Small butchers and meat processors need to work brine into cuts of meat in batches too small for an industrial line. They need a mobile vacuum tumbler-mixer: a closed vessel on wheels in which meat and brine are moved about under vacuum. Some products want gentle stirring, others want to be lifted and dropped, and one machine should do both. A cycle lasts 5 to 90 minutes, several times a day.

One person loads, runs, empties and cleans it in a cold, wet, salty room. The machine is rinsed daily at low pressure. Emptying must need no lifting or shovelling. Nobody may be able to reach moving mixing parts, and a power cut must not let a load move. We expect to sell 60 machines a year.

| Need | Target or limit |
|---|---|
| Batch, meat with brine | 120 kg |
| Vessel volume to the brim | at least 145 L |
| Vacuum | 0.85 bar below atmosphere within 5 minutes |
| Top mixing speed | 20 to 30 rpm, adjustable downwards |
| Product left unmoved at wall and floor | layer of at most 5 mm |
| Emptying | into crates 350 mm high on the floor; a 700 mm meat trolley is also wanted |
| Loading edge above floor | at most 1,400 mm |
| Hand force to open, close or secure | at most 150 N |
| Size when closed and parked | at most 1,300 x 1,050 x 1,500 mm high |
| Empty mass | at most 320 kg |
| Cleaning | every surface the product touches can be brushed |
| Mains | 400 V three-phase, 50 Hz, 16 A five-pin socket |
| Brine supply | hose with G 1 1/2 male end |

## Design

**What turns, the vessel or something in it?**

The batch is about 114 L at 1.05 kg/L, and it needs air above it. I take a vessel of 600 mm bore and 597 mm depth, which holds about 163 L to the rim. The still batch then stands some 425 mm deep, well under a suction port 525 mm above the floor.

A rotating drum is the obvious tumbler. To tip as well, it needs a yoke around it: 50 mm tube and 15 mm of clearance on each side add 130 mm to a machine that is already 1,163 mm long. That leaves 7 mm of the limit, and a brine hose could stay connected to a turning drum only through a rotary joint. So the vessel stands still and an arm turns inside it. Upright, the arm stirs. With the vessel inclined, it lifts the meat and lets it fall.

Emptying through a gate in the floor would suit a fixed vessel, but the arm's drive sits there, and I want the incline anyway. The vessel therefore hangs on two trunnions and tips forward through 95 degrees, so that the wall slopes 5 degrees towards the lip.

**Where the pivot goes**

The axis is 925 mm above the ground and 270 mm above the vessel's floor, about 45 mm above the centre of a still batch. That keeps the tilting moment small until the meat slumps. The whole 1,200 N batch lying 300 mm off the axis gives 360 Nm, so I size the tilt drive for 450 Nm.

Hanging the vessel from the cabinet alone would free the left side. The batch by itself would then put 1,200 N x 0.41 m = 490 Nm of bending on one bearing. I support both ends: a post with a rear brace on the left, a tube hoop inside the cabinet on the right, all in 50 mm square tube. The cross rails lie under the axis and at the rear, so crates can be pushed in from the front. The left frame has nothing above its base tube in front of the post, where the hinge swings down.

The clamp's keeper reaches 338 mm from the vessel's centre, but the cabinet's wall starts at 333 mm. The cabinet's front therefore slopes back 30 degrees above 793 mm. An upright front of full height would be struck as the vessel tips.

Trunnion and hub are welded to a rolled shell, so they will not be in line. Both bearings align themselves. The flange bearing on the right locates the vessel, and the left trunnion can slide 4 mm each way in a spherical bearing. The tilt gearbox rides on the shaft, held by a torque arm with a rubber bush. Its double worm locks itself and has a brake. The shaft is hollow and doubles as the suction line, so no suction hose has to follow the vessel.

**Vacuum and the lid**

I design for 0.95 bar. For the 3 mm shell, buckling pressure is about 0.92 x 200,000 x (3/300)^2.5 / (500/300) = 1.1 MPa, over ten times the load. The vacuum presses the lid down with pi x 0.3075² x 95,000 = 28 kN. The latch only has to make the first seal, so one 3 kN toggle clamp opposite the hinge is enough; a ring of clamps would add handling and dirt traps. The gasket is a soft 12 mm sponge cord in a groove 9 mm deep. It stands 3 mm proud to follow a welded rim, and when the steel rings meet, its squeeze stops at 25%.

The shut lid weighs 52 Nm about its hinge. A torsion spring of 8.5 mm wire takes 43 Nm, and a friction stay slips at 33 Nm. At most 13 Nm is left over, some 20 degrees up, so the stay still holds with half its friction gone; beside a 23 Nm spring it would have to hold 29 Nm. Lifting takes up to (13 + 33) / 0.63 m, about 73 N at the knob. Starting to shut the open lid takes (21 + 33) / 0.63 m, about 86 N. The lid opens 110 degrees onto a stop, and an index plunger holds it while the vessel tips.

**The arm and its seal**

The batch held 170 mm off centre asks for about 200 Nm. A 1.1 kW gearmotor at 25 rpm gives 400 Nm if its gear is about 95% efficient; a single worm would not be. An inverter lowers the speed. Without a brake, lifted meat could turn the arm back in a power cut, so the motor has a spring-applied one. Its 10 Nm make 560 Nm at the arm, through a gear of 56 to 1.

A jammed lump can put the whole torque on one blade, so the paddle is 20 mm plate. With the load 200 mm out, its 60 mm high root sees 320 Nm, or 80 MPa; at the paddle's top, 250 mm above the middle of the root, the same load twists it too, which makes about 157 MPa in all. At 12 mm thick the bending alone would be 222 MPa, above the yield of 304. The scraper's carrier reaches almost to the rim. A lump at its top, 250 mm out, also twists the root with 1,600 N x 0.54 m = 864 Nm, so the carrier is 25 mm plate and sees 165 MPa in all. In 20 mm plate it would be 248 MPa. These sums are for a rare jam; inclined mixing loads the blades at every turn, so the fatigue of their welds to the hub is still to be worked out.

The arm slides onto a 32 mm square, where 400 Nm gives about 60 MPa in shear, and is held by a closed wing nut. A jam at the scraper's top bends the square too, which makes about 170 MPa in all. It also puts 20 kN on the upper bearing, about all that a 6209 bears at rest, so such a jam is to be tried on the first machine. The shaft is 316, since its seals keep brine against it. The upper lip seal lies under a shoulder, so vacuum cannot pull it into the food. A drain between the seals lets leaks out above the drive's tray, on the side that is lowest when tilted.

A blue HDPE scraper sweeps floor and wall. It can be shifted 3 mm each way, to be set up to the welded wall and floor. A toe under the carrier sweeps the floor up to the hub. The valve's stub is cut to the bore; standing 1 mm proud, it would leave the scraper only 0.2 mm.

**Making 60 a year**

No special dies pay at this volume. The shell is laser cut, rolled and butt welded; bottom and dome are spun, which suits the bottom's 67 mm corner radius. Rim and lid rings are rolled from flat bar with spare stock, and their seal faces are milled after welding. Shafts, boss and housing are turned, with the housing's bearing and seal seats bored in one chucking. Cabinet panels are laser cut, and bent where needed; the louvred rear one is turret punched. Nearly all of this is 304. Motors, pump, ball valve, clamp, castors, bearings and controls are bought.

The frame and cabinet are welded first. The seals, shaft and bearings go into their housing from below, and this bolts under the vessel. The vessel is lowered in, the left block screwed down, and the tilt shaft, bearing and gearbox fitted from the cabinet side. Arm, lid, pump, hoses and wiring follow, and the door closes the cabinet.

**Check against the brief**

None of the changes called for below is in the model that follows yet; jet-proofing, tipping angle, cleaning and the valve hold up its release.

- Batch and volume: met, 163 L for 114 L of product.
- Vacuum: to be tested. About 175 L including the lid, at 10 m³/h, takes 63 s x ln(1/0.15) = 2 minutes before hose and pump losses.
- Speed: met, 25 rpm from an inverter.
- Unmoved layer: to be measured at wall and floor, missed in the valve's port. The gap is drawn as 1.2 to 1.8 mm at the wall, 2 mm on the flat floor, and 3 mm under the hub and beside it. Shifting the scraper cannot make it follow an oval shell or an uneven floor: to stay within 5 mm all round, the wall's distance from the arm's axis and the floor's height around it may each vary by some 3 mm, which is to be checked after welding. The scraper ends 5 mm below the lid's ring, because a full batch touches the rim once inclined 30 degrees. A scraper 400 mm high would end at least 25 mm below even a full still batch. The port is about 68 mm deep up to the shut ball and is not swept, and a full batch stands in it once inclined some 13 degrees. The valve must shut flush with the wall.
- Emptying: height met for crates, with the shut valve hanging lowest at about 440 mm; left open, its lever would come down to about 350 mm. Sliding out unaided on a 5-degree slope is missed, since wet meat's friction on steel is above tan 5° = 0.09. The vessel must tip further, with room made between the clamp's keeper and the cabinet's front, which it would otherwise strike. How far is to be worked out and tested, as valve and open lid then hang lower. The trolley is missed. Clearing it means lifting everything by at least 260 mm, which puts the top at 1,611 mm or more. Would a trolley that fits under the valve do for the buyer? The valve's lever also hangs under the lip and will need rinsing; the flush valve must keep its lever clear of the falling meat.
- Loading edge: met, 1,252 mm.
- Hand force: to be tested; up to 86 N at the lid, and an estimated 60 N at the latch. The stay's friction value is a handbook one, so its nut is set on each machine and checked in service. With no friction left, it would still let the lid down on hands, with 13 Nm or about 20 N at the knob.
- Size: met, 1,163 x 941 x 1,351 mm with castors swung out and the plug parked behind.
- Mass: estimated at 293 kg, to be weighed. At the limit, machine and batch make 440 kg; by the usual rule of sharing it over three castors, each bears 147 kg of its 200 kg rating.
- Cleaning: missed in part. The arm, about 21 kg, comes off by hand, best with the vessel tipped, when it slides out along the wall and need not be lifted over the rim. But the suction line can only be flushed, and the scraper and the ball valve have to be unbolted. Scraper and valve must come apart by hand, and the suction line, part of which is the shaft that carries the vessel, must open by hand wherever a brush has to go in. All joints must still hold vacuum.
- Mains and brine supply: met by a 16 A five-pin plug and a G 1 1/2 valve port.
- Moving parts: a coded switch stops the arm whenever the lid is open. Through the fitted valve the scraper is 165 mm away, out of a finger's reach. With the valve apart for cleaning it is less than 70 mm, so the valve must have such a switch too. Interlock and loaded holding of the tilt are to be tested. In a power cut the mixing motor's brake holds the arm with 560 Nm, against the 200 Nm of lifted meat.
- Rinsing: missed behind the control panel, and not shown for three sensors. Cabinet and drive cover have louvres and are not jet-proof, so the motors, pump, vent valve and switchgear box behind them are bought jet-proof (IPX5 or better). The two tilt sensors and the level switch are bought to IP67, which covers immersion but not jets; they must be marked IPX5 as well. Screen, main switch and the contacts of stop and tilt buttons are not sealed at the back. They must be of a sealed type or sit in a sealed box, whose room, cable entries and access are to be worked out. The inverter's heat in its closed box is to be measured.

The seals run directly on the ground shaft, without a wear sleeve, so a worn track means a new shaft.

design.py (build123d, millimetres) builds the pieces and their assembly, and ends with product, the parts list, where each made piece names the folder of its shop programs. Its other words: bodies: what moves as one, the first standing still; joins: how the copies of a body hold; joints: a tree, each at 0 in the pose drawn; stops: copies that meet at the end of a range; followers: pushed along until they touch; springs: their two ends; cables: drawn only; order: each copy with the way it comes from, and how far; show: about six seconds of the product at work; window: a spring in windows of both bodies; pushed: stays until it is moved on; carries: the load of its use; yearly: how many are made in a year; spec: the ratings, loads, sizes and flows of such a product; turn: leaves its place by turning. Part 1 of 3:

FILE: design.py
"""Mobile tilting vacuum tumbler-mixer, 150 litres."""
from math import acos, asin, atan2, cos, degrees, hypot, radians, sin, sqrt, tan

from build123d import *


def polar(r, angle):
    return r * cos(radians(angle)), r * sin(radians(angle))


def ring_of(r, count, first=0):
    return [polar(r, first + 360 * k / count) for k in range(count)]


def grid(x, y, cx=0, cy=0):
    return [(cx + i * x, cy + j * y) for i in (-1, 1) for j in (-1, 1)]


def swung(point, angle):
    return tuple(Vector(point).rotate(Axis.Z, angle))[:2]


def touching(point, offset):
    """A line from the point that passes the origin at 'offset': the angle of its foot, and its length."""
    return degrees(atan2(point[1], point[0]) + acos(offset / hypot(*point))), sqrt(hypot(*point) ** 2 - offset**2)


# Frame
TUBE, TUBE_WALL, TUBE_R, TUBE_CAP = 50, 3, 4, 3
SPAN, FRONT, REAR = 335, -315, 405  # half the gap between the side frames; their ends
CASTOR_H, PAD_T, WHEEL_D, TRAIL = 130, 20, 100, 35
BASE = CASTOR_H + PAD_T
DECK, SIDE = BASE + TUBE, SPAN + TUBE / 2
PIVOT, TILT = 925, 95  # height of the trunnions
BLOCK, CAP_T, COUNTERBORE = (TUBE, 90, 70), 12, 11
BLOCK_BOLTS = [(0, -35), (0, 35)]
POST_TOP = PIVOT - BLOCK[2] / 2 - CAP_T
BRACE_KNEE, BRACE_LEAN, RAILS_Y = 410, 40, (0, REAR - TUBE / 2 - TUBE_CAP)
OUTRIGGER = SIDE + TUBE  # the rear right castor stands under the sill, so that the cabinet cannot tip it at 10 degrees
CASTORS = [(-SIDE, FRONT + 28, -55), (SIDE, FRONT + 28, -15), (-SIDE, REAR - 28, -105), (OUTRIGGER, REAR - 28, -170)]  # x, y, swivel

# Cabinet
END, KNEE, TOP, SLOPE, SHEET = 670, 793, 1055, 30, 2
FRAME_T, SILL_PROUD, WALL_LAP = 3, 5, 8
FASCIA_L = (TOP - KNEE) / cos(radians(SLOPE))
BROW = FRONT + FASCIA_L * sin(radians(SLOPE))
OUTLINE = [(FRONT, BASE), (REAR, BASE), (REAR, TOP), (BROW, TOP), (FRONT, KNEE)]
HOOP_KNEE = KNEE - SHEET - TUBE / 2 * tan(radians(SLOPE / 2))
HOOP_SLOPE = (TOP - TUBE / 2 - HOOP_KNEE) / cos(radians(SLOPE))
HOOP_BROW = FRONT + TUBE / 2 + HOOP_SLOPE * sin(radians(SLOPE))
MID, PANEL_X = (SPAN + END) / 2, (SPAN + TUBE + END) / 2
ISOLATOR_Z, VENT_Z, SIGHT_Z = 704, 602, 430
BUTTON_HOLE, GAUGE_HOLE, GLAND_HOLE, ROW = 22.3, 50.5, 16.5, 40  # 22.3: IEC 60947-5-1 mounting hole
BUTTONS, STOP_AT, GAUGE_AT = [(-108, ROW), (108, ROW)], (-48, ROW), (48, ROW)  # on the fascia
SCREEN_V, SCREEN_CUT, WINDOW = 183, (180, 140), (250, 210)
SCREEN_SCREWS, WINDOW_SCREWS = grid(97, 60, 0, SCREEN_V), grid(117, 80, 0, SCREEN_V)
FASCIA_HOLES = [(BUTTON_HOLE, [*BUTTONS, STOP_AT]), (GAUGE_HOLE, [GAUGE_AT]), (4.5, SCREEN_SCREWS + WINDOW_SCREWS)]
FRONT_HOLES = [(ISOLATOR_Z, BUTTON_HOLE), (VENT_Z, GLAND_HOLE), (SIGHT_Z, 76.3)]
DOOR_SCREWS = [(y, z) for y in (FRONT + 20, REAR - 20) for z in (BASE + 75, 500, KNEE - 10)] + [(45, BASE + 75), (BROW + 12, TOP - 20), (110, TOP - 20), (REAR - 20, TOP - 20)]
DOOR_GASKET, DOOR_GAP, HANDLE_SCREWS = 3, 2.5, [(-15, 600), (105, 600)]
PUMP_Y, MAINS_AT, MAINS_HOLE, EARTH_AT = 190, (PANEL_X + 60, 520), 20.5, (PANEL_X - 60, 520)
LOOPS_AT = [(330, PIVOT), (330, PIVOT + 50)]  # the flexing cables leave here, outside the vessel's sweep
BOX, BOX_AT, BOX_RAIL, BOX_HOLES = (220, 400, 150), (255, 625), (REAR + 15, 30, 6), (85, 215)  # the switchgear's lid faces the door
BOX_X, RAIL_Y = SPAN + TUBE + BOX_RAIL[2], (REAR - TUBE / 2) / 2
RAIL_HOLES = [(BOX_AT[0] - RAIL_Y + s * BOX_HOLES[0], 0) for s in (-1, 1)]
PUMP_FEET = grid(70, 100, PANEL_X, PUMP_Y)
LOUVRE, LOUVRE_PITCH, REAR_LOUVRES = (185, 20, 10), 48, [(-PANEL_X, z) for z in (330, 380, 430, 1015)]
REAR_HOLES = [(d, [(-x, z) for x, z in at]) for d, at in ((MAINS_HOLE, [MAINS_AT]), (6, [EARTH_AT]))]

# Vessel and lid
R, SHELL_T, BOTTOM_T, FLOOR, RIM = 300, 3, 5, 655, 1252
R_OUT = R + SHELL_T
FLAT_R, DISH_R, DISH_ANGLE = 92, 480, 20
KNUCKLE_R = (R - FLAT_R - DISH_R * sin(radians(DISH_ANGLE))) / (1 - sin(radians(DISH_ANGLE)))
DISH_H = DISH_R - (DISH_R - KNUCKLE_R) * cos(radians(DISH_ANGLE))
RIM_RING, LID_RING = (16, 20), (35, 15)
RIM_R = R + RIM_RING[0]
SHELL_H = RIM - RIM_RING[1] - FLOOR - DISH_H
GASKET_R, CORD, GROOVE = 307.5, 12, (11, 9)  # the soft cord is pinched in its groove, and stands 3 proud to follow a welded rim
DOME_R, DOME_ANGLE, DOME_BLEND, DOME_T, BRIM_R = 520, 29, 15, 3, 313
DOME_H = (DOME_R + DOME_BLEND) * (1 - cos(radians(DOME_ANGLE)))
LID_TOP = RIM + LID_RING[1] + DOME_T
VALVE_Z, VALVE_Y, STUB_D, G1_1_2 = 1165, -334, 58, 47.8  # valve ports: G 1 1/2, ISO 228
STUB_L = -VALVE_Y - R + 21
PORT_Z, PORT_ANGLE, PIPE, PIPE_BEND = 1180, 70, (16, 2), 48  # vacuum port
PORTS = (STUB_D + 0.3, -90, VALVE_Z), (PIPE[0] + 0.3, PORT_ANGLE, PORT_Z)
HINGE_X, HINGE_Z, LID_OPEN, CHEEK_Y, CHEEK_T, ARM_T, HINGE_GAP = -347, 1276, 110, 86, 10, 10, 2
ARM_Y = CHEEK_Y + CHEEK_T + HINGE_GAP
LUG, LUG_X, LUG_TOP = (20, 70), 16, -52  # places on the hinge are measured from its pin
LUG_Y = CHEEK_Y + CHEEK_T + LUG[0] / 2
LUG_L, LUG_MITRE = -HINGE_X - LUG_X - sqrt(R_OUT**2 - LUG_Y**2), degrees(asin(LUG_Y / R_OUT))
SPACER, PIN_D, PIN_BUSH_D, ARM_TOP = (-10, -76), 16, 20, 19
TAIL, CATCH, CATCH_D, CATCH_HOLE, CATCH_TRAVEL = (-43, -50), (-28, 5), 10, 11, 8
STAY_R, STAY_AT, STAY_D, STAY_SLOT, STAY_SPARE, QUADRANT_R = 36, -36, 10, 11, 4, 49  # a stud in the rear arm's slot brakes the lid, and stops it when open
LID_STOP, STUD_L, STAY_WASHER = polar(STAY_R, STAY_AT), 40, (10.5, 25, 4)
DISC, DISC_H, DISCS = (10.2, 23, 1.25), 1.5, 3  # 1.9 high when free; the nut is set so that the lid slips at 33 Nm
DISCS_Z = 2 * HINGE_GAP + ARM_T + STAY_WASHER[2]
WIRE, COIL_R, COILS, COIL_PITCH, PRELOAD, SPRING_EYE, EYE_R = 8.5, 20, 17, 8.9, 115, (68, 6.5), 16  # it bears 43 Nm of the shut lid's 52
EYE_AT, EYE_LEG = touching(SPRING_EYE, COIL_R)
FOOT_AT, FOOT_LEG = touching((SPACER[0], -SPACER[1]), COIL_R + WIRE / 2 + 8)
WRAP = 360 * COILS + 360 - FOOT_AT - EYE_AT
COIL_L, SLEEVE = COIL_PITCH * WRAP / 360, (17, 27, 2 * CHEEK_Y - 1)
CLAMP_X, CLAMP_Z, CLAMP_L, CRANK, PAST_CENTRE, CAM_OPEN = 327, 1288, 65, 18, 7, 110  # places on the clamp are measured from its lever's pivot
TOGGLE, HANDLE_UP, LOCK_AT, LOCK_TRAVEL = polar(CRANK, 90 + PAST_CENTRE), 19, (-24, 17), 6
CLAMP_PAD, CLAMP_PAD_X, CLAMP_SCREWS = (32, 52, 10), -33, [(-8, -18), (-8, 18)]
STALK_AZIMUTH, STALK_FOOT, STALK_MITRE, STALK_L = 17, 27, 25, 58
TAB_T, TAB_REACH, TABS_Z, SENSOR_Z, SENSOR_GAP = 6, 24, (RIM - 20, RIM + 9), RIM - 4, 5

# Mixing drive
BOSS_D, BOSS_H, HOUSING_H, FLANGE_D, FLANGE_T, DRAIN_Z = 180, 28, 132, 140, (12, 32), 99
BEARING, SEAL, CIRCLIP = (45, 85, 19), (45, 62, 8), (88.5, 3.15)  # 6209, and the groove of its DIN 472 circlip
UPPER_SEAL, SEAL_SHOULDER = (45, 60, 8), (54, 2)  # the upper seal passes freely through the lower one's seat and past the drain
FLANGE_BOLTS = ring_of(61, 6)
BOSS_Z, GEAR_TOP, GEAR_H = FLOOR - BOSS_H, FLOOR - HOUSING_H, 140
BEARINGS_Z, SEALS_Z = (GEAR_TOP + 10, GEAR_TOP + 67), (GEAR_TOP + DRAIN_Z - 3 - SEAL[2], FLOOR - SEAL_SHOULDER[1] - UPPER_SEAL[2])
SHAFT_Z, HUB_Z, HUB_D, HUB_H, HUB_CAP, SQUARE = GEAR_TOP - GEAR_H - 1, FLOOR + 3, 80, 90, 6, 32
TRACK, SOCKET, HUB_GROOVE, BROACH = SEAL[0] - 0.05, 28, (49.8, 8, 12), (SQUARE + 0.2, 4)  # the hub's round socket seals on the shaft, below the square
MIX_KEY, MIX_KEY_Z = (10, 8, 100), 85  # DIN 6885 A
BLADE_T, CARRIER_T, SCRAPER_T, STRIP_T, SCRAPER_GAP, SCRAPER_H = 20, 25, 12, 3, 2, RIM - FLOOR - 5  # either blade bears the full 400 Nm, the carrier even at its top
SCRAPER_HOLE = 14  # the scraper shifts 3 each way, to be set up to wall and floor
SCRAPER_FACE = BLADE_T / 2 + SCRAPER_T
SCRAPER_BOLTS = [(85, 42), (165, 49), (228, 66), (258, 150), (258, 255), (258, 360), (258, 460), (258, 560)]
PADDLE_ROOT, PADDLE_R, PADDLE_ANGLE, PADDLE_TIP, PADDLE_CORNER, PADDLE_LOW, PADDLE_HIGH = 150, 160, 35, 32, 30, 55, 300

# Drive cover
COVER_W, COVER_H, COVER_T, COVER_FRONT, COVER_REAR = 286, 249, 1.5, -138, 430
TRAY_Z, LIP = 606, 27
COVER_L, COVER_Y, COVER_Z = COVER_REAR - COVER_FRONT, (COVER_REAR + COVER_FRONT) / 2, TRAY_Z - SHEET - COVER_H
TRAY_L, COVER_LEG = COVER_L + 8, COVER_H - 9  # the legs end under the tray's lip, short enough for the brake
COVER_SCREWS, COVER_SCREW_Z = (-160, 160), TRAY_Z - 19
COVER_LOUVRES = [(0, 128 + k * LOUVRE_PITCH) for k in (-1, 0, 1)]
COVER_DRAINS, NECK_HOLE = (10, grid(120, COVER_L / 2 - 15)), FLANGE_D + 6
STANDOFF_R, STANDOFF_ANGLES, TRAY_GLAND, TRAY_EARTH = 160, (40, 140, 220, 320), (105, 300), (55, 300)
TRAY_HOLES = [(d, [(x, COVER_Y - y) for x, y in at]) for d, at in ((NECK_HOLE, [(0, 0)]), (9, [polar(STANDOFF_R, a) for a in STANDOFF_ANGLES]), (GLAND_HOLE, [TRAY_GLAND]), (6, [TRAY_EARTH]))]
STANDOFF_MITRE = degrees(asin((STANDOFF_R - FLAT_R) / (DISH_R + BOTTOM_T)))
STANDOFF_L = FLOOR + DISH_R - (DISH_R + BOTTOM_T) * cos(radians(STANDOFF_MITRE)) - TRAY_Z

# Pivots: both bearings align themselves, and the gearbox rides on its shaft
PAD_D, SADDLE = 100, 5
PIVOT_BEARING, FLANGE_BEARING = (35, 55, 25), (45, 137, 52)  # GE 35 and UCF 209: bore, outside, width
FLOAT = 4  # the right bearing's set screws locate the vessel; the left one takes up what the welded frame is off
TRUNNION_L = SPAN + TUBE + FLOAT - R_OUT
HUB_FACE, PIPE_Z, SPIGOT = 29, 10, 10
TILT_BOLTS, GEAR_BOLTS, PLATE_BOLTS = ring_of(36, 6, 30), ring_of(65, 4, 45), grid(52.5, 52.5)
PLATE_T, TORQUE_T, TILT_GEAR_W, SWITCH_T, LEVER_T = 12, 15, 130, 10, 20
TORQUE_AT, TORQUE_BUSH = (150, 0), (12, 32, 30)
PIVOT_X = SPAN + TUBE - TUBE_R
GEAR_X = PIVOT_X + FLANGE_BEARING[2] + FLOAT
TORQUE_PIN_L = GEAR_X - (TORQUE_T + TORQUE_BUSH[2]) / 2 - PIVOT_X
SWITCH_X = GEAR_X + TILT_GEAR_W
LEVER_X = SWITCH_X + SWITCH_T + 1
SHAFT_X, SHAFT_END = R_OUT + HUB_FACE - SPIGOT, LEVER_X + LEVER_T + 2
TILT_KEY, TILT_KEY_X, LEVER_W, LEVER_AT = (12, 8, 125), GEAR_X + 70, 24, 180 - TILT / 2
STOPS = [swung((95, s * (LEVER_W / 2 + 8)), 180 + s * TILT / 2) for s in (-1, 1)]
SENSORS = [swung((125, s * (LEVER_W / 2 - 4)), 180 + s * TILT / 2) for s in (-1, 1)]  # they switch 2 degrees before the stops
PIPE_PATH = [(R_OUT + PIPE_Z, PAD_D / 2 - 8, PIVOT), (R_OUT + PIPE_Z, 135, PIVOT), (*polar(420, PORT_ANGLE), PORT_Z), (*polar(R, PORT_ANGLE), PORT_Z)]

# Liquid trap
FACE = FRONT - SHEET
TRAP_D, TRAP_WALL, TRAP_L, COLLAR_BACK, COLLAR_FLANGE, COLLAR_H, SIGHT_THREAD = 76.1, 3, 210, 12, 7, 26, (100, 2)
GLASS, GLASS_SEAL, GLASS_GAP, NUT_H, NUT_LIP, NUT_THREAD = (92, 8), 2, 1.7, 28, 5, 10
NUT_TOP = COLLAR_H + GLASS[1] + 2 * GLASS_GAP + NUT_LIP
INLET_Y, DRAIN_Y, BARB, HOSE_D, TRAP_END_T, LEVEL_DROP, G1_4 = -265, -225, 14, 21, 8, 12, 13.16
NUT_D, NUT_SLOT = 112, (10, 3)  # four slots for a hook spanner
TRAP_END, OUTLET_Z, UNION_X, PUMP_INLET = FACE + COLLAR_BACK + TRAP_L, SIGHT_Z + 18, SHAFT_END + 40, PUMP_Y - 100
PUMP_Z = DECK + FRAME_T + 20
EXHAUST, EXHAUST_HOLE = (PANEL_X, PUMP_Y - 118, PUMP_Z + 100), (PANEL_X, -170)

TUBES = {  # length, mitre at the start, mitre at the end
    "base_tube": (REAR - FRONT - 2 * TUBE_CAP, 0, 0),
    "cross_rail": (2 * SPAN, 0, 0),
    "post": (POST_TOP - DECK, 0, 0),
    "brace_foot": (BRACE_KNEE - DECK, 0, -BRACE_LEAN / 2),
    "brace": ((REAR - TUBE) / sin(radians(BRACE_LEAN)), BRACE_LEAN / 2, BRACE_LEAN - 90),
    "front_upright": (HOOP_KNEE - DECK, 0, SLOPE / 2),
    "slope_tube": (HOOP_SLOPE, -SLOPE / 2, 45 - SLOPE / 2),
    "top_tube": (REAR - HOOP_BROW, SLOPE / 2 - 45, 0),
    "rear_upright": (TOP - TUBE - DECK, 0, 0),
    "bearing_post": (PIVOT - 70 - DECK, 0, 0),
    "sill": (END - FRAME_T - SPAN - TUBE, 0, 0),
}
PITCH = {4: 0.7, 5: 0.8, 6: 1, 8: 1.25, 10: 1.5, 12: 1.75, 14: 2, 16: 2}
LOW, CUT = (Align.CENTER, Align.CENTER, Align.MIN), Mode.SUBTRACT
RIGHT, FORE, AFT, DOWN = Location(Plane.YZ), Location(Plane.XZ), Rot(-90, 0, 0), Rot(180, 0, 0)  # where a piece's z points
LEFT = RIGHT * Rot(0, 180, 0)
FASCIA = Pos(PANEL_X, FRONT, KNEE) * Rot(90 - SLOPE, 0, 0) * Pos(0, 0, SHEET)


# Features, each added to the open part or sketch
def rod(d, z0, z1, at=((0, 0),), on=Location(), mode=Mode.ADD):
    with Locations(*[on * Pos(*p, z0) for p in at]):
        Cylinder(d / 2, z1 - z0, align=LOW, mode=mode)


def slab(w, h, z0, z1, at=(0, 0), r=0, on=Location(), mode=Mode.ADD):
    with BuildSketch(Plane(on * Pos(*at, z0))) as outline:
        RectangleRounded(w, h, r) if r else Rectangle(w, h)
    extrude(outline.sketch, z1 - z0, mode=mode)


def prism(sides, across_flats, z0, z1, at=((0, 0),), on=Location(), mode=Mode.ADD):
    with BuildSketch(Plane(on * Pos(0, 0, z0))) as outline, Locations(*at):
        RegularPolygon(across_flats / 2, sides, major_radius=False)
    extrude(outline.sketch, z1 - z0, mode=mode)


def holes(d, at=((0, 0),)):
    with Locations(*at):
        Circle(d / 2, mode=CUT)


def drilled(d, depth, on, point=118):
    """A blind hole that enters along the z of 'on' and ends in the drill's point."""
    rod(d, 0, depth, on=on, mode=CUT)
    with Locations(on * Pos(0, 0, depth)):
        Cone(d / 2, 0, d / 2 / tan(radians(point / 2)), align=LOW, mode=CUT)


def tapped(d, depth, at=((0, 0),), on=Location()):
    """Blind threads that enter along the z of 'on', with the tap drill running 3 pitches further."""
    rod(d, 0, depth, at, on, CUT)
    rod(d - PITCH[d], 0, depth + 3 * PITCH[d], at, on, CUT)


def turned(outside, inside=(), start=0, edge=0.5):
    """A round body along z from steps of (diameter, z at which it ends[, diameter there]), with its outer corners chamfered."""
    with BuildSketch() as half:
        for steps, mode in ((outside, Mode.ADD), (inside, CUT)):
            for (d, z1, *taper), z0 in zip(steps, [start, *(step[1] for step in steps)]):
                if d:
                    Polygon((0, z0), (d / 2, z0), ([d, *taper][-1] / 2, z1), (0, z1), align=None, mode=mode)
        corners = [v for v in half.vertices() if v.X > 0 and sum(half.face().is_inside(p) for p in grid(0.01, 0.01, v.X, v.Y)) == 1]
        if edge:
            chamfer(corners, edge)
    revolve(Plane.XZ * half.face(), Axis.Z)


def mitre(x, angle, keep):
    split(bisect_by=Plane((x, 0, 0), z_dir=(*polar(1, -angle), 0)), keep=keep)


def louvres(at, t):
    """Hoods that open toward -y and fall to the sheet on the other three sides."""
    l, w, h = LOUVRE
    with BuildPart(mode=Mode.PRIVATE) as form:
        with BuildSketch(Plane.YZ):
            Polygon((-w / 2, 0), (w / 2, 0), (-w / 2, h), align=None)
        extrude(amount=l / 2, both=True)
        with BuildSketch(Plane.XZ):
            Trapezoid(l, h, 45, align=(Align.CENTER, Align.MIN))
        extrude(amount=w / 2, both=True, mode=Mode.INTERSECT)
    for x, y in at:
        add(Pos(x, y, t) * form.part)
        slab(l, w, 0, t, (x, y))
        add(Pos(x, y, 0) * form.part, mode=CUT)


# Frame
def make_tube(name):
    length, start, end = TUBES[name]
    with BuildPart() as tube:
        slab(TUBE, TUBE, -TUBE, length + TUBE, r=TUBE_R, on=RIGHT)
        slab(TUBE - 2 * TUBE_WALL, TUBE - 2 * TUBE_WALL, -TUBE, length + TUBE, r=TUBE_R - TUBE_WALL, on=RIGHT, mode=CUT)
        mitre(0, start, Keep.TOP)
        mitre(length, end, Keep.BOTTOM)
    return tube.part


def make_tube_cap():
    with BuildPart() as cap:
        slab(TUBE, TUBE, 0, TUBE_CAP, r=TUBE_R)
    return cap.part


def make_castor_pad():
    with BuildPart() as pad:
        slab(TUBE, TUBE + 6, 0, PAD_T, r=TUBE_R)
        rod(12, 0, PAD_T, mode=CUT)
    return pad.part


def make_post_cap():
    with BuildPart() as cap:
        slab(*BLOCK[:2], 0, CAP_T, r=2)
        rod(8, 0, CAP_T, BLOCK_BOLTS, mode=CUT)
    return cap.part


def make_bearing_block():
    w, l, h = BLOCK
    with BuildPart() as block:
        Box(w, l, h)
        rod(PIVOT_BEARING[1], -w / 2, w / 2, on=RIGHT, mode=CUT)
        rod(9, -h / 2, h / 2, BLOCK_BOLTS, mode=CUT)
        rod(14, h / 2 - COUNTERBORE, h / 2, BLOCK_BOLTS, mode=CUT)
    return block.part

def make_bearing_plate():  # straddles its post, under the top tube
    with BuildPart() as plate:
        with BuildSketch():
            with Locations((50, TOP - TUBE - PIVOT)):
                RectangleRounded(280, 200, 10, align=(Align.CENTER, Align.MAX))
            with Locations((0, DECK + TUBES["bearing_post"][0] - PIVOT)):
                Rectangle(TUBE + 0.6, 100, align=(Align.CENTER, Align.MAX), mode=CUT)
            holes(PAD_D + 6)
            holes(14, PLATE_BOLTS)
        extrude(amount=PLATE_T)
    return plate.part


def make_torque_pin():
    with BuildPart() as pin:
        rod(30, 0, TORQUE_PIN_L)
        tapped(12, 20, on=Pos(0, 0, TORQUE_PIN_L) * DOWN)
    return pin.part


def make_switchgear_rail():
    with BuildPart() as rail:
        slab(*BOX_RAIL[:2], 0, BOX_RAIL[2])
        rod(6, 0, BOX_RAIL[2], RAIL_HOLES, mode=CUT)
    return rail.part


# Cabinet
def outline(inset, sill=0, r=10):
    """The cabinet's side, drawn in by inset, with its lower edge raised by sill."""
    with BuildSketch(mode=Mode.PRIVATE) as side:
        Polygon(*[(y, max(z, BASE + sill)) for y, z in OUTLINE], align=None)
        if inset:
            offset(amount=-inset, kind=Kind.INTERSECTION)
        fillet(side.vertices(), r)
    return side.sketch


def make_console():
    with BuildPart() as console:
        with BuildSketch(Plane.YZ.offset(SPAN)):
            with BuildLine():
                FilletPolyline((FRONT, BASE), (FRONT, KNEE), (BROW, TOP), (REAR + SHEET, TOP), radius=SHEET)
                offset(amount=SHEET, side=Side.LEFT)
            make_face()
        extrude(amount=END - SPAN, dir=(1, 0, 0))
        slab(END, 2 * TUBE, -FRONT, -FACE, (SPAN + TUBE + END / 2, BASE), on=FORE, mode=CUT)
        for z, d in FRONT_HOLES:
            rod(d, -FRONT, -FACE, [(MID, z)], FORE, CUT)
        for d, at in FASCIA_HOLES:
            rod(d, -SHEET, 0, at, FASCIA, CUT)
        slab(*SCREEN_CUT, -SHEET, 0, (0, SCREEN_V), 3, FASCIA, CUT)
    return console.part


def make_inner_wall():
    with BuildPart() as wall:
        with BuildSketch():
            add(outline(TUBE - WALL_LAP, r=3))
            with Locations(*[(y, DECK) for y in RAILS_Y]):
                Rectangle(TUBE + 2, TUBE, align=(Align.CENTER, Align.MAX), mode=CUT)
            holes(PAD_D + 6, [(0, PIVOT)])
            holes(GLAND_HOLE, LOOPS_AT)
        extrude(amount=SHEET)
    return wall.part

def make_cabinet_floor():
    with BuildPart() as floor:
        slab(TUBES["sill"][0], REAR - FRONT, 0, FRAME_T, (PANEL_X - FRAME_T / 2, (REAR + FRONT) / 2))
        rod(9, 0, FRAME_T, PUMP_FEET, mode=CUT)
        rod(HOSE_D + 1, 0, FRAME_T, [EXHAUST_HOLE], mode=CUT)
        rod(GLAND_HOLE, 0, FRAME_T, [(MID, DRAIN_Y)], mode=CUT)
        with BuildSketch(), Locations((PANEL_X, -60)), GridLocations(0, 22, 1, 8):
            SlotOverall(180, 10)  # cooling air comes in here and leaves by the rear louvres
        extrude(amount=FRAME_T, mode=CUT)
    return floor.part


def make_rear_panel():  # seen from behind, so its x runs the other way
    with BuildPart() as panel:
        slab(END - SPAN, TOP - DECK + WALL_LAP, 0, SHEET, (-MID, (TOP + DECK - WALL_LAP) / 2))
        for d, at in REAR_HOLES:
            rod(d, 0, SHEET, at, mode=CUT)
        louvres(REAR_LOUVRES, SHEET)
    return panel.part


def make_door_frame():
    with BuildPart() as frame:
        with BuildSketch():
            add(outline(0, r=SHEET))
            add(outline(38, 55), mode=CUT)
            holes(8.7, DOOR_SCREWS)
        extrude(amount=FRAME_T)
    return frame.part


def make_door_gasket():
    with BuildPart() as gasket:
        with BuildSketch():
            add(outline(6, 55))
            add(outline(36, 55), mode=CUT)
            holes(7, DOOR_SCREWS)
        extrude(amount=DOOR_GASKET)
    return gasket.part


def make_door():
    with BuildPart() as door:
        with BuildSketch():
            add(outline(5, 55))
            holes(7, DOOR_SCREWS + HANDLE_SCREWS)
        extrude(amount=SHEET)
    return door.part


# Vessel
def dish_line(inset=0, start=0):
    """The inside of the bottom, from its middle to the wall, drawn in by inset."""
    with BuildLine(mode=Mode.PRIVATE) as line:
        flat = Line((start, inset), (FLAT_R, inset))
        dish = JernArc(flat @ 1, flat % 1, DISH_R - inset, DISH_ANGLE)
        JernArc(dish @ 1, dish % 1, KNUCKLE_R - inset, 90 - DISH_ANGLE)
    return line.wire()


def dome_line(out=0):
    """The inside of the dome, from its crown to the brim, moved out by 'out'."""
    with BuildLine(mode=Mode.PRIVATE) as line:
        crown = JernArc((0, DOME_H + out), (1, 0), DOME_R + out, -DOME_ANGLE)
        blend = JernArc(crown @ 1, crown % 1, DOME_BLEND - out, DOME_ANGLE)
        Line(blend @ 1, (BRIM_R, out))
    return line.wire()


def spun(inner, outer):
    with BuildSketch(Plane.XZ) as wall:
        with BuildLine():
            add([inner, outer])
            Line(inner @ 0, outer @ 0)
            Line(inner @ 1, outer @ 1)
        make_face()
    revolve(wall.sketch, Axis.Z)


def make_bottom():
    with BuildPart() as bottom:
        spun(dish_line(0, BOSS_D / 2 + 0.2), dish_line(-BOTTOM_T, BOSS_D / 2 + 0.2))
    return bottom.part


def make_shell():
    with BuildPart() as shell:
        turned([(2 * R_OUT, SHELL_H)], [(2 * R, SHELL_H)], edge=0)
        for d, angle, z in PORTS:
            rod(d, 0, R_OUT + 1, [(0, z - FLOOR - DISH_H)], Rot(0, 0, angle) * RIGHT, CUT)
    return shell.part


def make_rim_ring():
    with BuildPart() as ring:
        turned([(2 * RIM_R, RIM_RING[1])], [(2 * R, RIM_RING[1])], edge=0)
    return ring.part


def make_drive_boss():
    with BuildPart() as boss:
        turned([(BOSS_D, BOSS_H)], [(80, BOSS_H)], edge=1)
        tapped(8, 16, FLANGE_BOLTS)
    return boss.part


def saddle():
    rod(2 * R_OUT, -PAD_D, PAD_D, on=Pos(0, 0, -R_OUT) * AFT, mode=CUT)


def trunnion_blank():
    with BuildPart(mode=Mode.PRIVATE) as blank:
        turned([(PAD_D, 16), (60, SPAN - FLOAT - R_OUT), (42, SIDE - PIVOT_BEARING[2] / 2 - FLOAT - R_OUT), (PIVOT_BEARING[0] - 0.04, TRUNNION_L)], start=-SADDLE - 1, edge=1)
    return blank.part


def make_trunnion():
    with BuildPart() as trunnion:
        add(trunnion_blank())
        saddle()
        tapped(16, 24, on=Pos(0, 0, TRUNNION_L) * DOWN)
    return trunnion.part


def tilt_hub_blank():
    with BuildPart(mode=Mode.PRIVATE) as blank:
        turned([(PAD_D, HUB_FACE)], [(0, HUB_FACE - SPIGOT - 0.5), (30, HUB_FACE)], start=-SADDLE - 1, edge=1)
    return blank.part


def make_tilt_hub():
    with BuildPart() as hub:
        add(tilt_hub_blank())
        saddle()
        rod(12, PIPE_Z, HUB_FACE, mode=CUT)
        inward = Pos(PAD_D / 2, 0, PIPE_Z) * LEFT
        drilled(12, PAD_D / 2 + 6, inward)
        drilled(PIPE[0] + 0.2, PAD_D / 2 - PIPE_PATH[0][1], inward)
        tapped(10, 19, TILT_BOLTS, Pos(0, 0, HUB_FACE) * DOWN)
    return hub.part


def make_valve_stub():
    with BuildPart() as stub:
        turned([(STUB_D, STUB_L - 24), (44, STUB_L - 18), (G1_1_2, STUB_L)], [(38, STUB_L)], edge=1)
        rod(2 * R, -STUB_D, STUB_D, on=Pos(0, 0, 3 - R) * AFT, mode=CUT)  # its inner end follows the bore
    return stub.part


def hollow(path, outside, inside):
    with BuildSketch(Plane(path @ 0, z_dir=path % 0)) as section:
        Circle(outside / 2)
        holes(inside)
    sweep(section.sketch, path)


def make_vacuum_pipe():
    with BuildPart() as pipe:
        with BuildLine() as path:
            FilletPolyline(*[Vector(p) - Vector(PIPE_PATH[0]) for p in PIPE_PATH], radius=PIPE_BEND)
        hollow(path.wire(), PIPE[0], PIPE[0] - 2 * PIPE[1])
    return pipe.part


def mitred_rod(d, length, angle):
    """A rod along x, tapped M8 at x = 0 and cut to a slant at its other end."""
    rod(d, 0, length + d, on=RIGHT)
    mitre(length, angle, Keep.BOTTOM)
    tapped(8, 18, on=RIGHT)


def make_standoff():
    with BuildPart() as standoff:
        mitred_rod(16, STANDOFF_L, STANDOFF_MITRE)
    return standoff.part


def make_sensor_tab():
    with BuildPart() as tab:
        slab(36, 44, 0, TAB_T, (0, 22 - TAB_REACH), 2)
        rod(18.5, 0, TAB_T, mode=CUT)
    return tab.part


# Lid, hinge and clamp
def make_dome():
    with BuildPart() as dome:
        spun(dome_line(), dome_line(DOME_T))
    return dome.part


def make_lid_ring():
    with BuildPart() as ring:
        turned([(2 * RIM_R, LID_RING[1])], [(2 * (RIM_R - LID_RING[0]), LID_RING[1])], edge=0)
        with BuildSketch(Plane.XZ), Locations((GASKET_R, 0)):
            Rectangle(GROOVE[0], 2 * GROOVE[1])
        revolve(axis=Axis.Z, mode=CUT)
    return ring.part


def make_hinge_lug():
    with BuildPart() as lug:
        slab(*LUG, 0, LUG_L + LUG[0], on=RIGHT)
        mitre(LUG_L, LUG_MITRE, Keep.BOTTOM)
    return lug.part


def make_hinge_cheek():
    foot = LUG_TOP - LUG[1]
    with BuildPart() as cheek:
        with BuildSketch() as plate:
            Polygon((-38, -88), (LUG_X, foot), (42, foot), (42, -14), (18, 17), (-30, 17), (-38, 6), align=None)
            fillet(plate.vertices(), 8)
            holes(PIN_BUSH_D)
            holes(6.6, [SPACER])
        extrude(amount=CHEEK_T)
    return cheek.part


def make_catch_cheek():  # takes the stop and the catch of the open lid
    with BuildPart() as cheek:
        add(make_hinge_cheek())
        rod(CATCH_HOLE, 0, CHEEK_T, [swung(CATCH, LID_OPEN)], mode=CUT)
        rod(STAY_D, 0, CHEEK_T, [LID_STOP], mode=CUT)
    return cheek.part


def lid_arm(tail, r):
    seat = LID_TOP - HINGE_Z
    with BuildSketch() as plate:
        Polygon((46, seat), (95, seat), (95, ARM_TOP), *tail, align=None)
        fillet([v for v in plate.vertices() if v.Y > 0 or v.X < 30], r)
        holes(PIN_D + 0.3)
    extrude(plate.sketch, ARM_T)


def make_hinge_arm():
    with BuildPart() as arm:
        lid_arm([(-18, ARM_TOP), (-18, -45), (22, -45), (46, -20)], 10)
    return arm.part


def make_catch_arm():  # a slotted quadrant hangs under its pin
    sweep_angle = STAY_SPARE + LID_OPEN - degrees((STAY_SLOT - STAY_D) / 2 / STAY_R)
    with BuildPart() as arm:
        lid_arm([(TAIL[0] + 10, ARM_TOP), (TAIL[0], 8), TAIL, (46, TAIL[1])], 5)
        with BuildSketch():
            Rectangle(2 * 46, -TAIL[1], align=(Align.CENTER, Align.MAX))
            holes(2 * QUADRANT_R)
            with BuildLine(mode=Mode.PRIVATE) as slot:
                CenterArc((0, 0), STAY_R, STAY_AT + STAY_SPARE, -sweep_angle)
            SlotArc(slot.edge(), STAY_SLOT)
        extrude(amount=ARM_T, mode=CUT)
        rod(16, 0, ARM_T, [CATCH], mode=CUT)
        rod(WIRE + 0.5, 0, ARM_T, [SPRING_EYE], mode=CUT)
    return arm.part


def make_friction_washer():  # runs dry
    with BuildPart() as washer:
        turned([(STAY_WASHER[1], HINGE_GAP)], [(STAY_WASHER[0], HINGE_GAP)], edge=0)
    return washer.part


def tie_rod(d, length, thread):
    turned([(d, length)])
    for end in (Location(), Pos(0, 0, length) * DOWN):
        tapped(thread, 18, on=end)


def make_hinge_spacer():
    with BuildPart() as spacer:
        tie_rod(16, 2 * CHEEK_Y, 6)
    return spacer.part


def make_hinge_bush():
    with BuildPart() as bush:
        turned([(28, 0), (PIN_BUSH_D + 0.08, CHEEK_T)], [(PIN_D + 0.25, CHEEK_T)], start=0.5 - HINGE_GAP, edge=0.3)  # the arm traps its flange
    return bush.part


def make_hinge_pin():
    with BuildPart() as pin:
        tie_rod(PIN_D, 2 * (ARM_Y + ARM_T), 10)
    return pin.part


def make_lid_spring():  # one leg bears on the hinge spacer, the other hooks into the rear arm
    foot, eye = Rot(0, 0, FOOT_AT) * Pos(COIL_R, 0), Rot(0, 0, -EYE_AT) * Pos(COIL_R, 0, COIL_L)
    with BuildPart() as spring:
        turned([(2 * COIL_R + WIRE, COIL_L + WIRE / 2)], [(2 * COIL_R - WIRE, COIL_L + WIRE / 2)], start=-WIRE / 2, edge=0)
        rod(WIRE - 0.02, 0, FOOT_LEG + 12, on=foot * FORE)
        with BuildLine(Plane(eye * RIGHT)) as hook:
            FilletPolyline((0, 0), (EYE_LEG, 0), (EYE_LEG, ARM_Y + ARM_T - COIL_L / 2), radius=EYE_R)
        with BuildSketch(Plane(eye * FORE)):
            Circle(WIRE / 2 - 0.01)
        sweep(path=hook.wire())
    return spring.part


def make_spring_sleeve():
    bore, outside, length = SLEEVE
    with BuildPart() as sleeve:
        turned([(outside, length)], [(bore, length)], edge=0)
    return sleeve.part


def make_knob_stalk():
    with BuildPart() as stalk:
        mitred_rod(14, STALK_L, STALK_MITRE)
    return stalk.part


def make_clamp_lug():
    with BuildPart() as lug:
        slab(*CLAMP_PAD[:2], 0, CLAMP_PAD[2], r=3)
        rod(6, 0, CLAMP_PAD[2], CLAMP_SCREWS, mode=CUT)
    return lug.part


def make_clamp_keeper():  # the U-bolt lies deep in its notch; once it is slack, the ramp below throws it clear of the hook
    back = RIM_R - CLAMP_X - TOGGLE[0]
    with BuildPart() as keeper:
        with BuildSketch() as plate:
            Polygon((back, -12), (6, -27), (13.5, -27), (13.5, -25), (-4.5, -7), (-4.5, 3.25), (4.5, 3.25), (4.5, -6), (9.5, -6), (9.5, 6), (-2, 11), (back, 11), align=None)
            fillet(plate.vertices().filter_by_position(Axis.Y, 3, 4), 3)
            fillet([v for v in plate.vertices() if v.X > 4 and abs(v.Y) > 5], 1)
        extrude(amount=8)
    return keeper.part


# Mixing drive and arm
def make_bearing_housing():  # a shoulder holds the upper seal against the vacuum; the lower one guards the bearings
    low, high = (z - GEAR_TOP for z in BEARINGS_Z)
    top, groove, seat = BOSS_Z - GEAR_TOP, HOUSING_H - 12, SEALS_Z[1] - GEAR_TOP - 1
    with BuildPart() as housing:
        turned([(FLANGE_D, FLANGE_T[0]), (100, top - FLANGE_T[1]), (FLANGE_D, top), (79.95, groove), (75.2, groove + 4), (79.95, HOUSING_H)],
               [(BEARING[1], high + BEARING[2]), (77, SEALS_Z[0] - GEAR_TOP), (SEAL[1], seat - 4), (SEAL[1], seat, UPPER_SEAL[1]),
                (UPPER_SEAL[1], HOUSING_H - SEAL_SHOULDER[1]), (SEAL_SHOULDER[0], HOUSING_H)])
        rod(CIRCLIP[0], low - CIRCLIP[1], low, mode=CUT)
        rod(9, 0, HOUSING_H, FLANGE_BOLTS, mode=CUT)
        rod(6, 0, FLANGE_D, [(0, DRAIN_Z)], FORE, CUT)  # a leak runs out between the seals, above the tray, on the side that is lowest when tilted
    return housing.part


def make_bearing_spacer():
    length = BEARINGS_Z[1] - BEARINGS_Z[0] - BEARING[2]
    with BuildPart() as spacer:
        turned([(BEARING[1] - 0.2, length)], [(77, length)])
    return spacer.part


def keyseat(key, shaft_d, z):
    with BuildSketch(Plane.YZ.offset(shaft_d / 2 - 5)) as seat, Locations((0, z)):
        SlotOverall(key[2], key[0], rotation=90)
    extrude(seat.sketch, key[1], mode=CUT)


def square(z0, z1):
    for at in ring_of(SQUARE - 0.04, 4):
        slab(SQUARE, SQUARE, z0, z1, at, mode=CUT)


def make_mixer_shaft():  # cones lead the seals and the hub on
    low, high = (z - SHAFT_Z for z in BEARINGS_Z)
    shoulder, top, seat = HUB_Z + SOCKET - 1 - SHAFT_Z, HUB_Z + HUB_H - SHAFT_Z, BEARING[0] + 0.01  # k5
    with BuildPart() as shaft:
        turned([(34.98, GEAR_TOP - SHAFT_Z), (seat, low + BEARING[2]), (54, high), (seat, high + BEARING[2]), (seat, high + BEARING[2] + 1, TRACK),
                (TRACK, shoulder - 7), (TRACK, shoulder, 40), (40, top - 10), (40, top, 28), (13, top + 4), (16, top + 24)], edge=1)
        keyseat(MIX_KEY, 35, MIX_KEY_Z)
        tapped(16, 24)
        drilled(4.6, 1, Pos(0, 0, top + 25) * DOWN, 60)  # centre hole
        square(shoulder, top)
    return shaft.part


def make_arm_hub():
    bore = SEAL[0] + 0.1
    with BuildPart() as hub:
        turned([(HUB_D, HUB_H)], [(bore + 4, 4, bore), (bore, SOCKET), (bore, SOCKET + 8, SQUARE + 1), (SQUARE + 1, HUB_H)])
        rod(*HUB_GROOVE, mode=CUT)
        slab(BROACH[0], BROACH[0], 0, HUB_H, r=BROACH[1], mode=CUT)
    return hub.part


def make_hub_cap():
    with BuildPart() as cap:
        turned([(HUB_D - 12, HUB_CAP)], [(17, HUB_CAP)], edge=0)
    return cap.part


def make_end_washer():
    with BuildPart() as washer:
        turned([(58, 5)], [(17, 5)], edge=0)
    return washer.part

def blade(inset, width, start, t):
    """A band that follows floor and wall."""
    edge, back = dish_line(inset, start), inset + width
    with BuildSketch() as band:
        with BuildLine():
            add(edge)
            Polyline(edge @ 1, (R - inset, SCRAPER_H), (R - back, SCRAPER_H), (R - back, back + 90))
            TangentArc((R - back, back + 90), (R - back - 90, back), tangent=(0, -1))
            Polyline((R - back - 90, back), (start, back), edge @ 0)
        make_face()
        fillet(band.vertices().group_by(Axis.Y)[-1], 3)
    extrude(band.sketch, t, dir=(0, 0, 1))


def make_scraper_carrier():
    with BuildPart() as carrier:
        blade(20, 60, HUB_D / 2, CARRIER_T)
        rod(8, 0, CARRIER_T, SCRAPER_BOLTS, mode=CUT)
    return carrier.part


def make_scraper():
    with BuildPart() as scraper:
        blade(SCRAPER_GAP, 62, HUB_D / 2 + 8, SCRAPER_T)
        slab(8, 11, 0, SCRAPER_T, (HUB_D / 2 + 6, SCRAPER_GAP + 5.5))  # a toe under the carrier's weld sweeps up to the hub
        rod(SCRAPER_HOLE, 0, SCRAPER_T, SCRAPER_BOLTS, mode=CUT)
    return scraper.part


def make_scraper_strip():
    with BuildPart() as strip:
        blade(22, 43, HUB_D / 2 + 20, STRIP_T)
        rod(9, 0, STRIP_T, SCRAPER_BOLTS, mode=CUT)
    return strip.part


def paddle_root():
    with BuildSketch(mode=Mode.PRIVATE) as root:
        Polygon((HUB_D / 2, 20), (PADDLE_ROOT - 25, PADDLE_LOW), (PADDLE_ROOT, PADDLE_LOW), (PADDLE_ROOT, PADDLE_HIGH), (PADDLE_ROOT - 25, PADDLE_HIGH), (HUB_D / 2, 80), align=None)
        fillet(root.vertices().group_by(Axis.X)[1], 25)
    return root.sketch


def make_paddle():
    roll = Axis((PADDLE_ROOT, 0, -PADDLE_R), (0, 1, 0))
    with BuildPart() as paddle:
        extrude(paddle_root(), BLADE_T)
        end = paddle.faces().sort_by(Axis.X)[-1]
        revolve(end, roll, PADDLE_ANGLE)
        extrude(end.rotate(roll, PADDLE_ANGLE), PADDLE_TIP)
        along = Axis((0, 0, 0), (cos(radians(PADDLE_ANGLE)), 0, -sin(radians(PADDLE_ANGLE))))
        fillet(paddle.faces().sort_by(along)[-1].edges().sort_by(SortBy.LENGTH)[:2], PADDLE_CORNER)
    return paddle.part


# Drive cover
def channel(inside, depth, t, length, on):
    """A U of sheet that opens toward the y of 'on', bent at a radius of its thickness."""
    with BuildSketch(Plane(on)) as section:
        RectangleRounded(inside + 2 * t, 4 * depth, 2 * t, align=(Align.CENTER, Align.MIN))
        with Locations((0, t)):
            RectangleRounded(inside, 4 * depth, t, align=(Align.CENTER, Align.MIN), mode=CUT)
        split(bisect_by=Plane.ZX.offset(depth), keep=Keep.BOTTOM)
    extrude(section.sketch, length / 2, both=True)


def make_drive_tray():  # lies on its back
    with BuildPart() as tray:
        channel(COVER_W, LIP, SHEET, TRAY_L - 2 * SHEET, FORE)
        channel(TRAY_L, LIP, SHEET, COVER_W - 2 * SHEET, RIGHT)
        for d, at in TRAY_HOLES:
            rod(d, 0, SHEET, at, mode=CUT)
        rod(5.5, -COVER_W, COVER_W, [(y, TRAY_Z - COVER_SCREW_Z) for y in COVER_SCREWS], RIGHT, CUT)
    return tray.part

def make_drive_cover():
    with BuildPart() as cover:
        channel(COVER_W - 2 * COVER_T, COVER_LEG, COVER_T, COVER_L, FORE)
        rod(6.4, -COVER_W, COVER_W, [(y, COVER_SCREW_Z - COVER_Z) for y in COVER_SCREWS], RIGHT, CUT)
        rod(COVER_DRAINS[0], 0, COVER_T, COVER_DRAINS[1], mode=CUT)
    return cover.part


def make_louvre_panel():
    with BuildPart() as panel:
        slab(COVER_W - 1, COVER_H - SHEET, 0, COVER_T, (0, (COVER_H - SHEET) / 2))
        louvres(COVER_LOUVRES, COVER_T)
    return panel.part


# Tilt drive
def make_tilt_shaft():
    length = SHAFT_END - SHAFT_X
    with BuildPart() as shaft:
        turned([(29.95, 3), (26, 6.3), (29.95, SPIGOT), (PAD_D, SPIGOT + 14), (FLANGE_BEARING[0] - 0.02, GEAR_X + 1 - SHAFT_X), (39.98, length)],
               [(12, length - 20), (15.25, length - 14), (16.66, length)])  # G 3/8 for the rotary union
        rod(11, 0, SPIGOT + 14, TILT_BOLTS, mode=CUT)
        keyseat(TILT_KEY, 40, TILT_KEY_X - SHAFT_X)
        square(LEVER_X - SHAFT_X, length)
    return shaft.part


def countersunk(d, at, on):
    """Holes for ISO 10642 screws that enter along the z of 'on'."""
    rod(d + 1, 0, 50, at, on, CUT)
    with Locations(*[on * Pos(*p) for p in at]):
        Cone(1.125 * d, d / 2, 0.625 * d, align=LOW, mode=CUT)


def make_torque_arm():
    with BuildPart() as arm:
        with BuildSketch() as plate:
            Circle(85)
            with Locations(TORQUE_AT):
                Circle(32)
            Rectangle(TORQUE_AT[0], 64, align=(Align.MIN, Align.CENTER))
            fillet(plate.vertices().filter_by_position(Axis.X, 70, 85), 40)
            holes(70)
            holes(TORQUE_BUSH[1], [TORQUE_AT])
        extrude(amount=TORQUE_T)
        countersunk(10, GEAR_BOLTS, Location())
    return arm.part


def make_switch_plate():
    with BuildPart() as plate:
        slab(190, 228, 0, SWITCH_T, (-25, 0), 20)
        rod(70, 0, SWITCH_T, mode=CUT)
        rod(10, 0, SWITCH_T, STOPS, mode=CUT)
        rod(12, 0, SWITCH_T, SENSORS, mode=CUT)
        countersunk(10, GEAR_BOLTS, Pos(0, 0, SWITCH_T) * DOWN)
    return plate.part


def make_stop_lever():
    with BuildPart() as lever:
        with BuildSketch() as plate:
            Circle(40)
            RectangleRounded(135, LEVER_W, 5, align=(Align.MIN, Align.CENTER))
            fillet(plate.vertices().filter_by_position(Axis.X, 30, 45), 20)
            RectangleRounded(SQUARE + 0.3, SQUARE + 0.3, 2, rotation=-LEVER_AT, mode=CUT)
        extrude(amount=LEVER_T)
        rod(6, 0, 41, [(0, LEVER_T / 2)], Rot(0, 0, -LEVER_AT) * RIGHT, CUT)
    return lever.part


# Liquid trap
def make_trap_collar():
    with BuildPart() as collar:
        turned([(TRAP_D, 0), (108, COLLAR_FLANGE), (97, COLLAR_FLANGE + 4), (SIGHT_THREAD[0], COLLAR_H)], [(TRAP_D - 2 * TRAP_WALL, COLLAR_H)], start=-COLLAR_BACK, edge=1)
    return collar.part


def make_sight_nut():
    with BuildPart() as nut:
        turned([(NUT_D, NUT_H)], [(78, NUT_H)], edge=1)
        rod(SIGHT_THREAD[0], 0, NUT_H - NUT_LIP, mode=CUT)
        rod(SIGHT_THREAD[0] + 1, NUT_THREAD, NUT_H - NUT_LIP, mode=CUT)  # the seal lies in this relief
        for at in ring_of(NUT_D / 2 - NUT_SLOT[1] + NUT_SLOT[0] / 2, 4):
            slab(NUT_SLOT[0], NUT_SLOT[0], 0, NUT_H, at, mode=CUT)
    return nut.part


def make_trap_tube():
    with BuildPart() as tube:
        turned([(TRAP_D, TRAP_L)], [(TRAP_D - 2 * TRAP_WALL, TRAP_L)], edge=0)
        for y, way in ((INLET_Y, FORE), (DRAIN_Y, AFT)):
            rod(BARB + 0.2, 0, TRAP_D, on=Pos(0, 0, y - FACE - COLLAR_BACK) * way, mode=CUT)
    return tube.part


def make_trap_end():
    with BuildPart() as end:
        rod(TRAP_D, 0, TRAP_END_T)
        rod(BARB + 0.2, 0, TRAP_END_T, [(0, SIGHT_Z - OUTLET_Z)], mode=CUT)
        rod(G1_4, 0, TRAP_END_T, [(0, LEVEL_DROP)], mode=CUT)  # G 1/4 for the level switch
    return end.part


def make_hose_nipple():  # for hose of 13 mm bore
    with BuildPart() as nipple:
        turned([(BARB, 0), (18, 12), (BARB, 36), (BARB + 1.5, 40)], [(10, 40)], start=-4, edge=0.3)
    return nipple.part


# Standard parts
HEADS = {"ISO4762": {8: (13, 8), 10: (16, 10), 12: (18, 12), 14: (21, 14)}, "ISO4017": {8: (13, 5.3), 16: (24, 10)}, "ISO7380": {4: (7.6, 2.2), 5: (9.5, 2.75), 6: (10.5, 3.3), 8: (14, 4.4), 10: (17.5, 5.5)}}


def make_screw(standard, d, length):
    with BuildPart() as screw:
        rod(d, -length, 0)
        if standard == "ISO10642":
            Cone(d / 2, 1.12 * d, 0.62 * d, align=(Align.CENTER, Align.CENTER, Align.MAX))
        across, high = HEADS.get(standard, {}).get(d, (0, 0))
        if standard == "ISO4017":
            prism(6, across, 0, high)
        else:
            if high:
                rod(across, 0, high)
                fillet(screw.edges().sort_by(Axis.Z)[-1], high * (0.8 if standard == "ISO7380" else 0.1))
            prism(6, 0.6 * d, high - d / 2, high, mode=CUT)
    return screw.part


def make_nut(d, across, high):
    with BuildPart() as nut:
        prism(6, across, 0, high)
        rod(d, 0, high, mode=CUT)
    return nut.part


def make_arm_nut():
    with BuildPart() as nut:
        rod(40, 0, 36)
        fillet(nut.faces().sort_by(Axis.Z)[-1].edges(), 12)
        slab(90, 10, 12, 34, r=4)
        rod(16, 0, 24, mode=CUT)
        rod(31, 0, 2.4, mode=CUT)
    return nut.part


def make_ring(bore, outside, high):
    with BuildPart() as ring:
        turned([(outside, high)], [(bore, high)], edge=0)
    return ring.part


def make_o_ring(bore, cord):
    with BuildPart() as ring:
        Torus((bore + cord) / 2, cord / 2)
    return ring.part


def make_v_ring():  # its lip runs on the cabinet's wall, at z = 0
    r = PAD_D / 2 - 0.3
    with BuildPart() as ring:
        with BuildSketch(Plane.XZ):
            Polygon((r, -11), (r + 6, -11), (r + 6, -6), (r + 3, -5), (r + 9, 0.3), (r + 6, 0.3), (r, -4), align=None)
        revolve(axis=Axis.Z)
    return ring.part


def make_grommet():
    with BuildPart() as grommet:
        turned([(NECK_HOLE + 6, 0), (NECK_HOLE, SHEET), (NECK_HOLE + 6, SHEET + 2)], [(FLANGE_D - 0.8, SHEET + 2)], start=-2, edge=0)
    return grommet.part


def make_circlip():
    with BuildPart() as clip:
        turned([(CIRCLIP[0], 3)], [(77, 3)], edge=0)
        slab(20, 20, 0, 3, (CIRCLIP[0] / 2, 0), mode=CUT)
    return clip.part


def make_stud():  # DIN 938: its short end jams in the cheek
    with BuildPart() as stud:
        turned([(STAY_D, STUD_L)], start=-CHEEK_T)
    return stud.part


def make_disc_spring():  # as fitted, about its middle plane
    inner, outer, t, z, land = DISC[0] / 2, DISC[1] / 2, DISC[2], DISC_H / 2, 0.6
    with BuildPart() as disc:
        with BuildSketch(Plane.XZ):
            Polygon((inner, z - t), (outer - land, -z), (outer, -z), (outer, t - z), (inner + land, z), (inner, z), align=None)
        revolve(axis=Axis.Z)
    return disc.part


def make_clinch_nut(d, shank, body, high):
    with BuildPart() as nut:
        turned([(shank, 0), (body, high)], [(d, high)], start=-0.9, edge=0)
    return nut.part


def make_key(key):  # stands along z, and rises along x from the floor of its seat
    with BuildPart() as piece:
        with BuildSketch(Plane.YZ):
            SlotOverall(key[2], key[0], rotation=90)
        extrude(amount=key[1])
    return piece.part


def make_sight_seal():
    with BuildPart() as seal:
        turned([(97.5, GLASS[1] + GLASS_SEAL)], [(80, 0), (GLASS[0], GLASS[1]), (80, GLASS[1] + GLASS_SEAL)], start=-GLASS_SEAL, edge=0)
    return seal.part


def make_door_handle():
    with BuildPart() as handle:
        with BuildLine(Plane.XZ) as path:
            FilletPolyline((-60, 0), (-60, 32), (60, 32), (60, 0), radius=15)
        with BuildSketch(), Locations((-60, 0)):
            Circle(6)
        sweep(path=path.wire())
        rod(6, 0, 13, [(-60, 0), (60, 0)], mode=CUT)
    return handle.part


def make_gland(d):
    with BuildPart() as gland:
        turned([(d, 0), (d - 1, 5.5), (d + 5, 25)], start=-8)
        prism(6, d + 3, 0, 3.5)
        rod(d - 7, -8, 25, mode=CUT)
    return gland.part


# Bought units
def make_pivot_ball():
    with BuildPart() as ball:
        Sphere(23.48)
        slab(50, 50, -PIVOT_BEARING[2] / 2, PIVOT_BEARING[2] / 2, mode=Mode.INTERSECT)
        rod(PIVOT_BEARING[0], -25, 25, mode=CUT)
    return ball.part


def make_pivot_race():
    with BuildPart() as race:
        rod(PIVOT_BEARING[1] + 0.03, -10, 10)
        Sphere(23.5, mode=CUT)
    return race.part


def make_flange_bearing():
    with BuildPart() as housing:
        slab(FLANGE_BEARING[1], FLANGE_BEARING[1], 0, 16, r=16)
        rod(105, 16, 38)
        rod(16, 0, 16, PLATE_BOLTS, mode=CUT)
        rod(57.2, 0, 38, mode=CUT)
    return housing.part


def make_castor_stem():
    with BuildPart() as stem:
        turned([(20, -8), (48, 0), (12, 17)], start=-18)
    return stem.part


def make_castor_fork(brake=False):
    axle = (TRAIL, WHEEL_D / 2 - CASTOR_H)
    with BuildPart() as fork:
        turned([(58, -8.2)], [(20.2, -8.2)], start=-20, edge=2)
        with BuildSketch(Plane.XZ.offset(-21)) as leg:
            Polygon((-20, -18), (axle[0] - 13, axle[1] - 12), (axle[0] + 16, axle[1] - 12), (22, -18), align=None)
            fillet(leg.vertices().group_by(Axis.Y)[0], 11)
        extrude(amount=42, dir=(0, -1, 0))
        slab(160, 36, -CASTOR_H, -20, mode=CUT)
        rod(12, -21, 21, [axle], FORE)
        for face in (FORE, Rot(0, 0, 180) * FORE * Pos(-2 * TRAIL, 0)):
            prism(6, 13, 21, 26, [axle], face)
        if brake:  # the rear castors have a foot brake; its pedal is drawn fixed
            slab(70, 30, -20, -17, (55, 0), 6)
    return fork.part
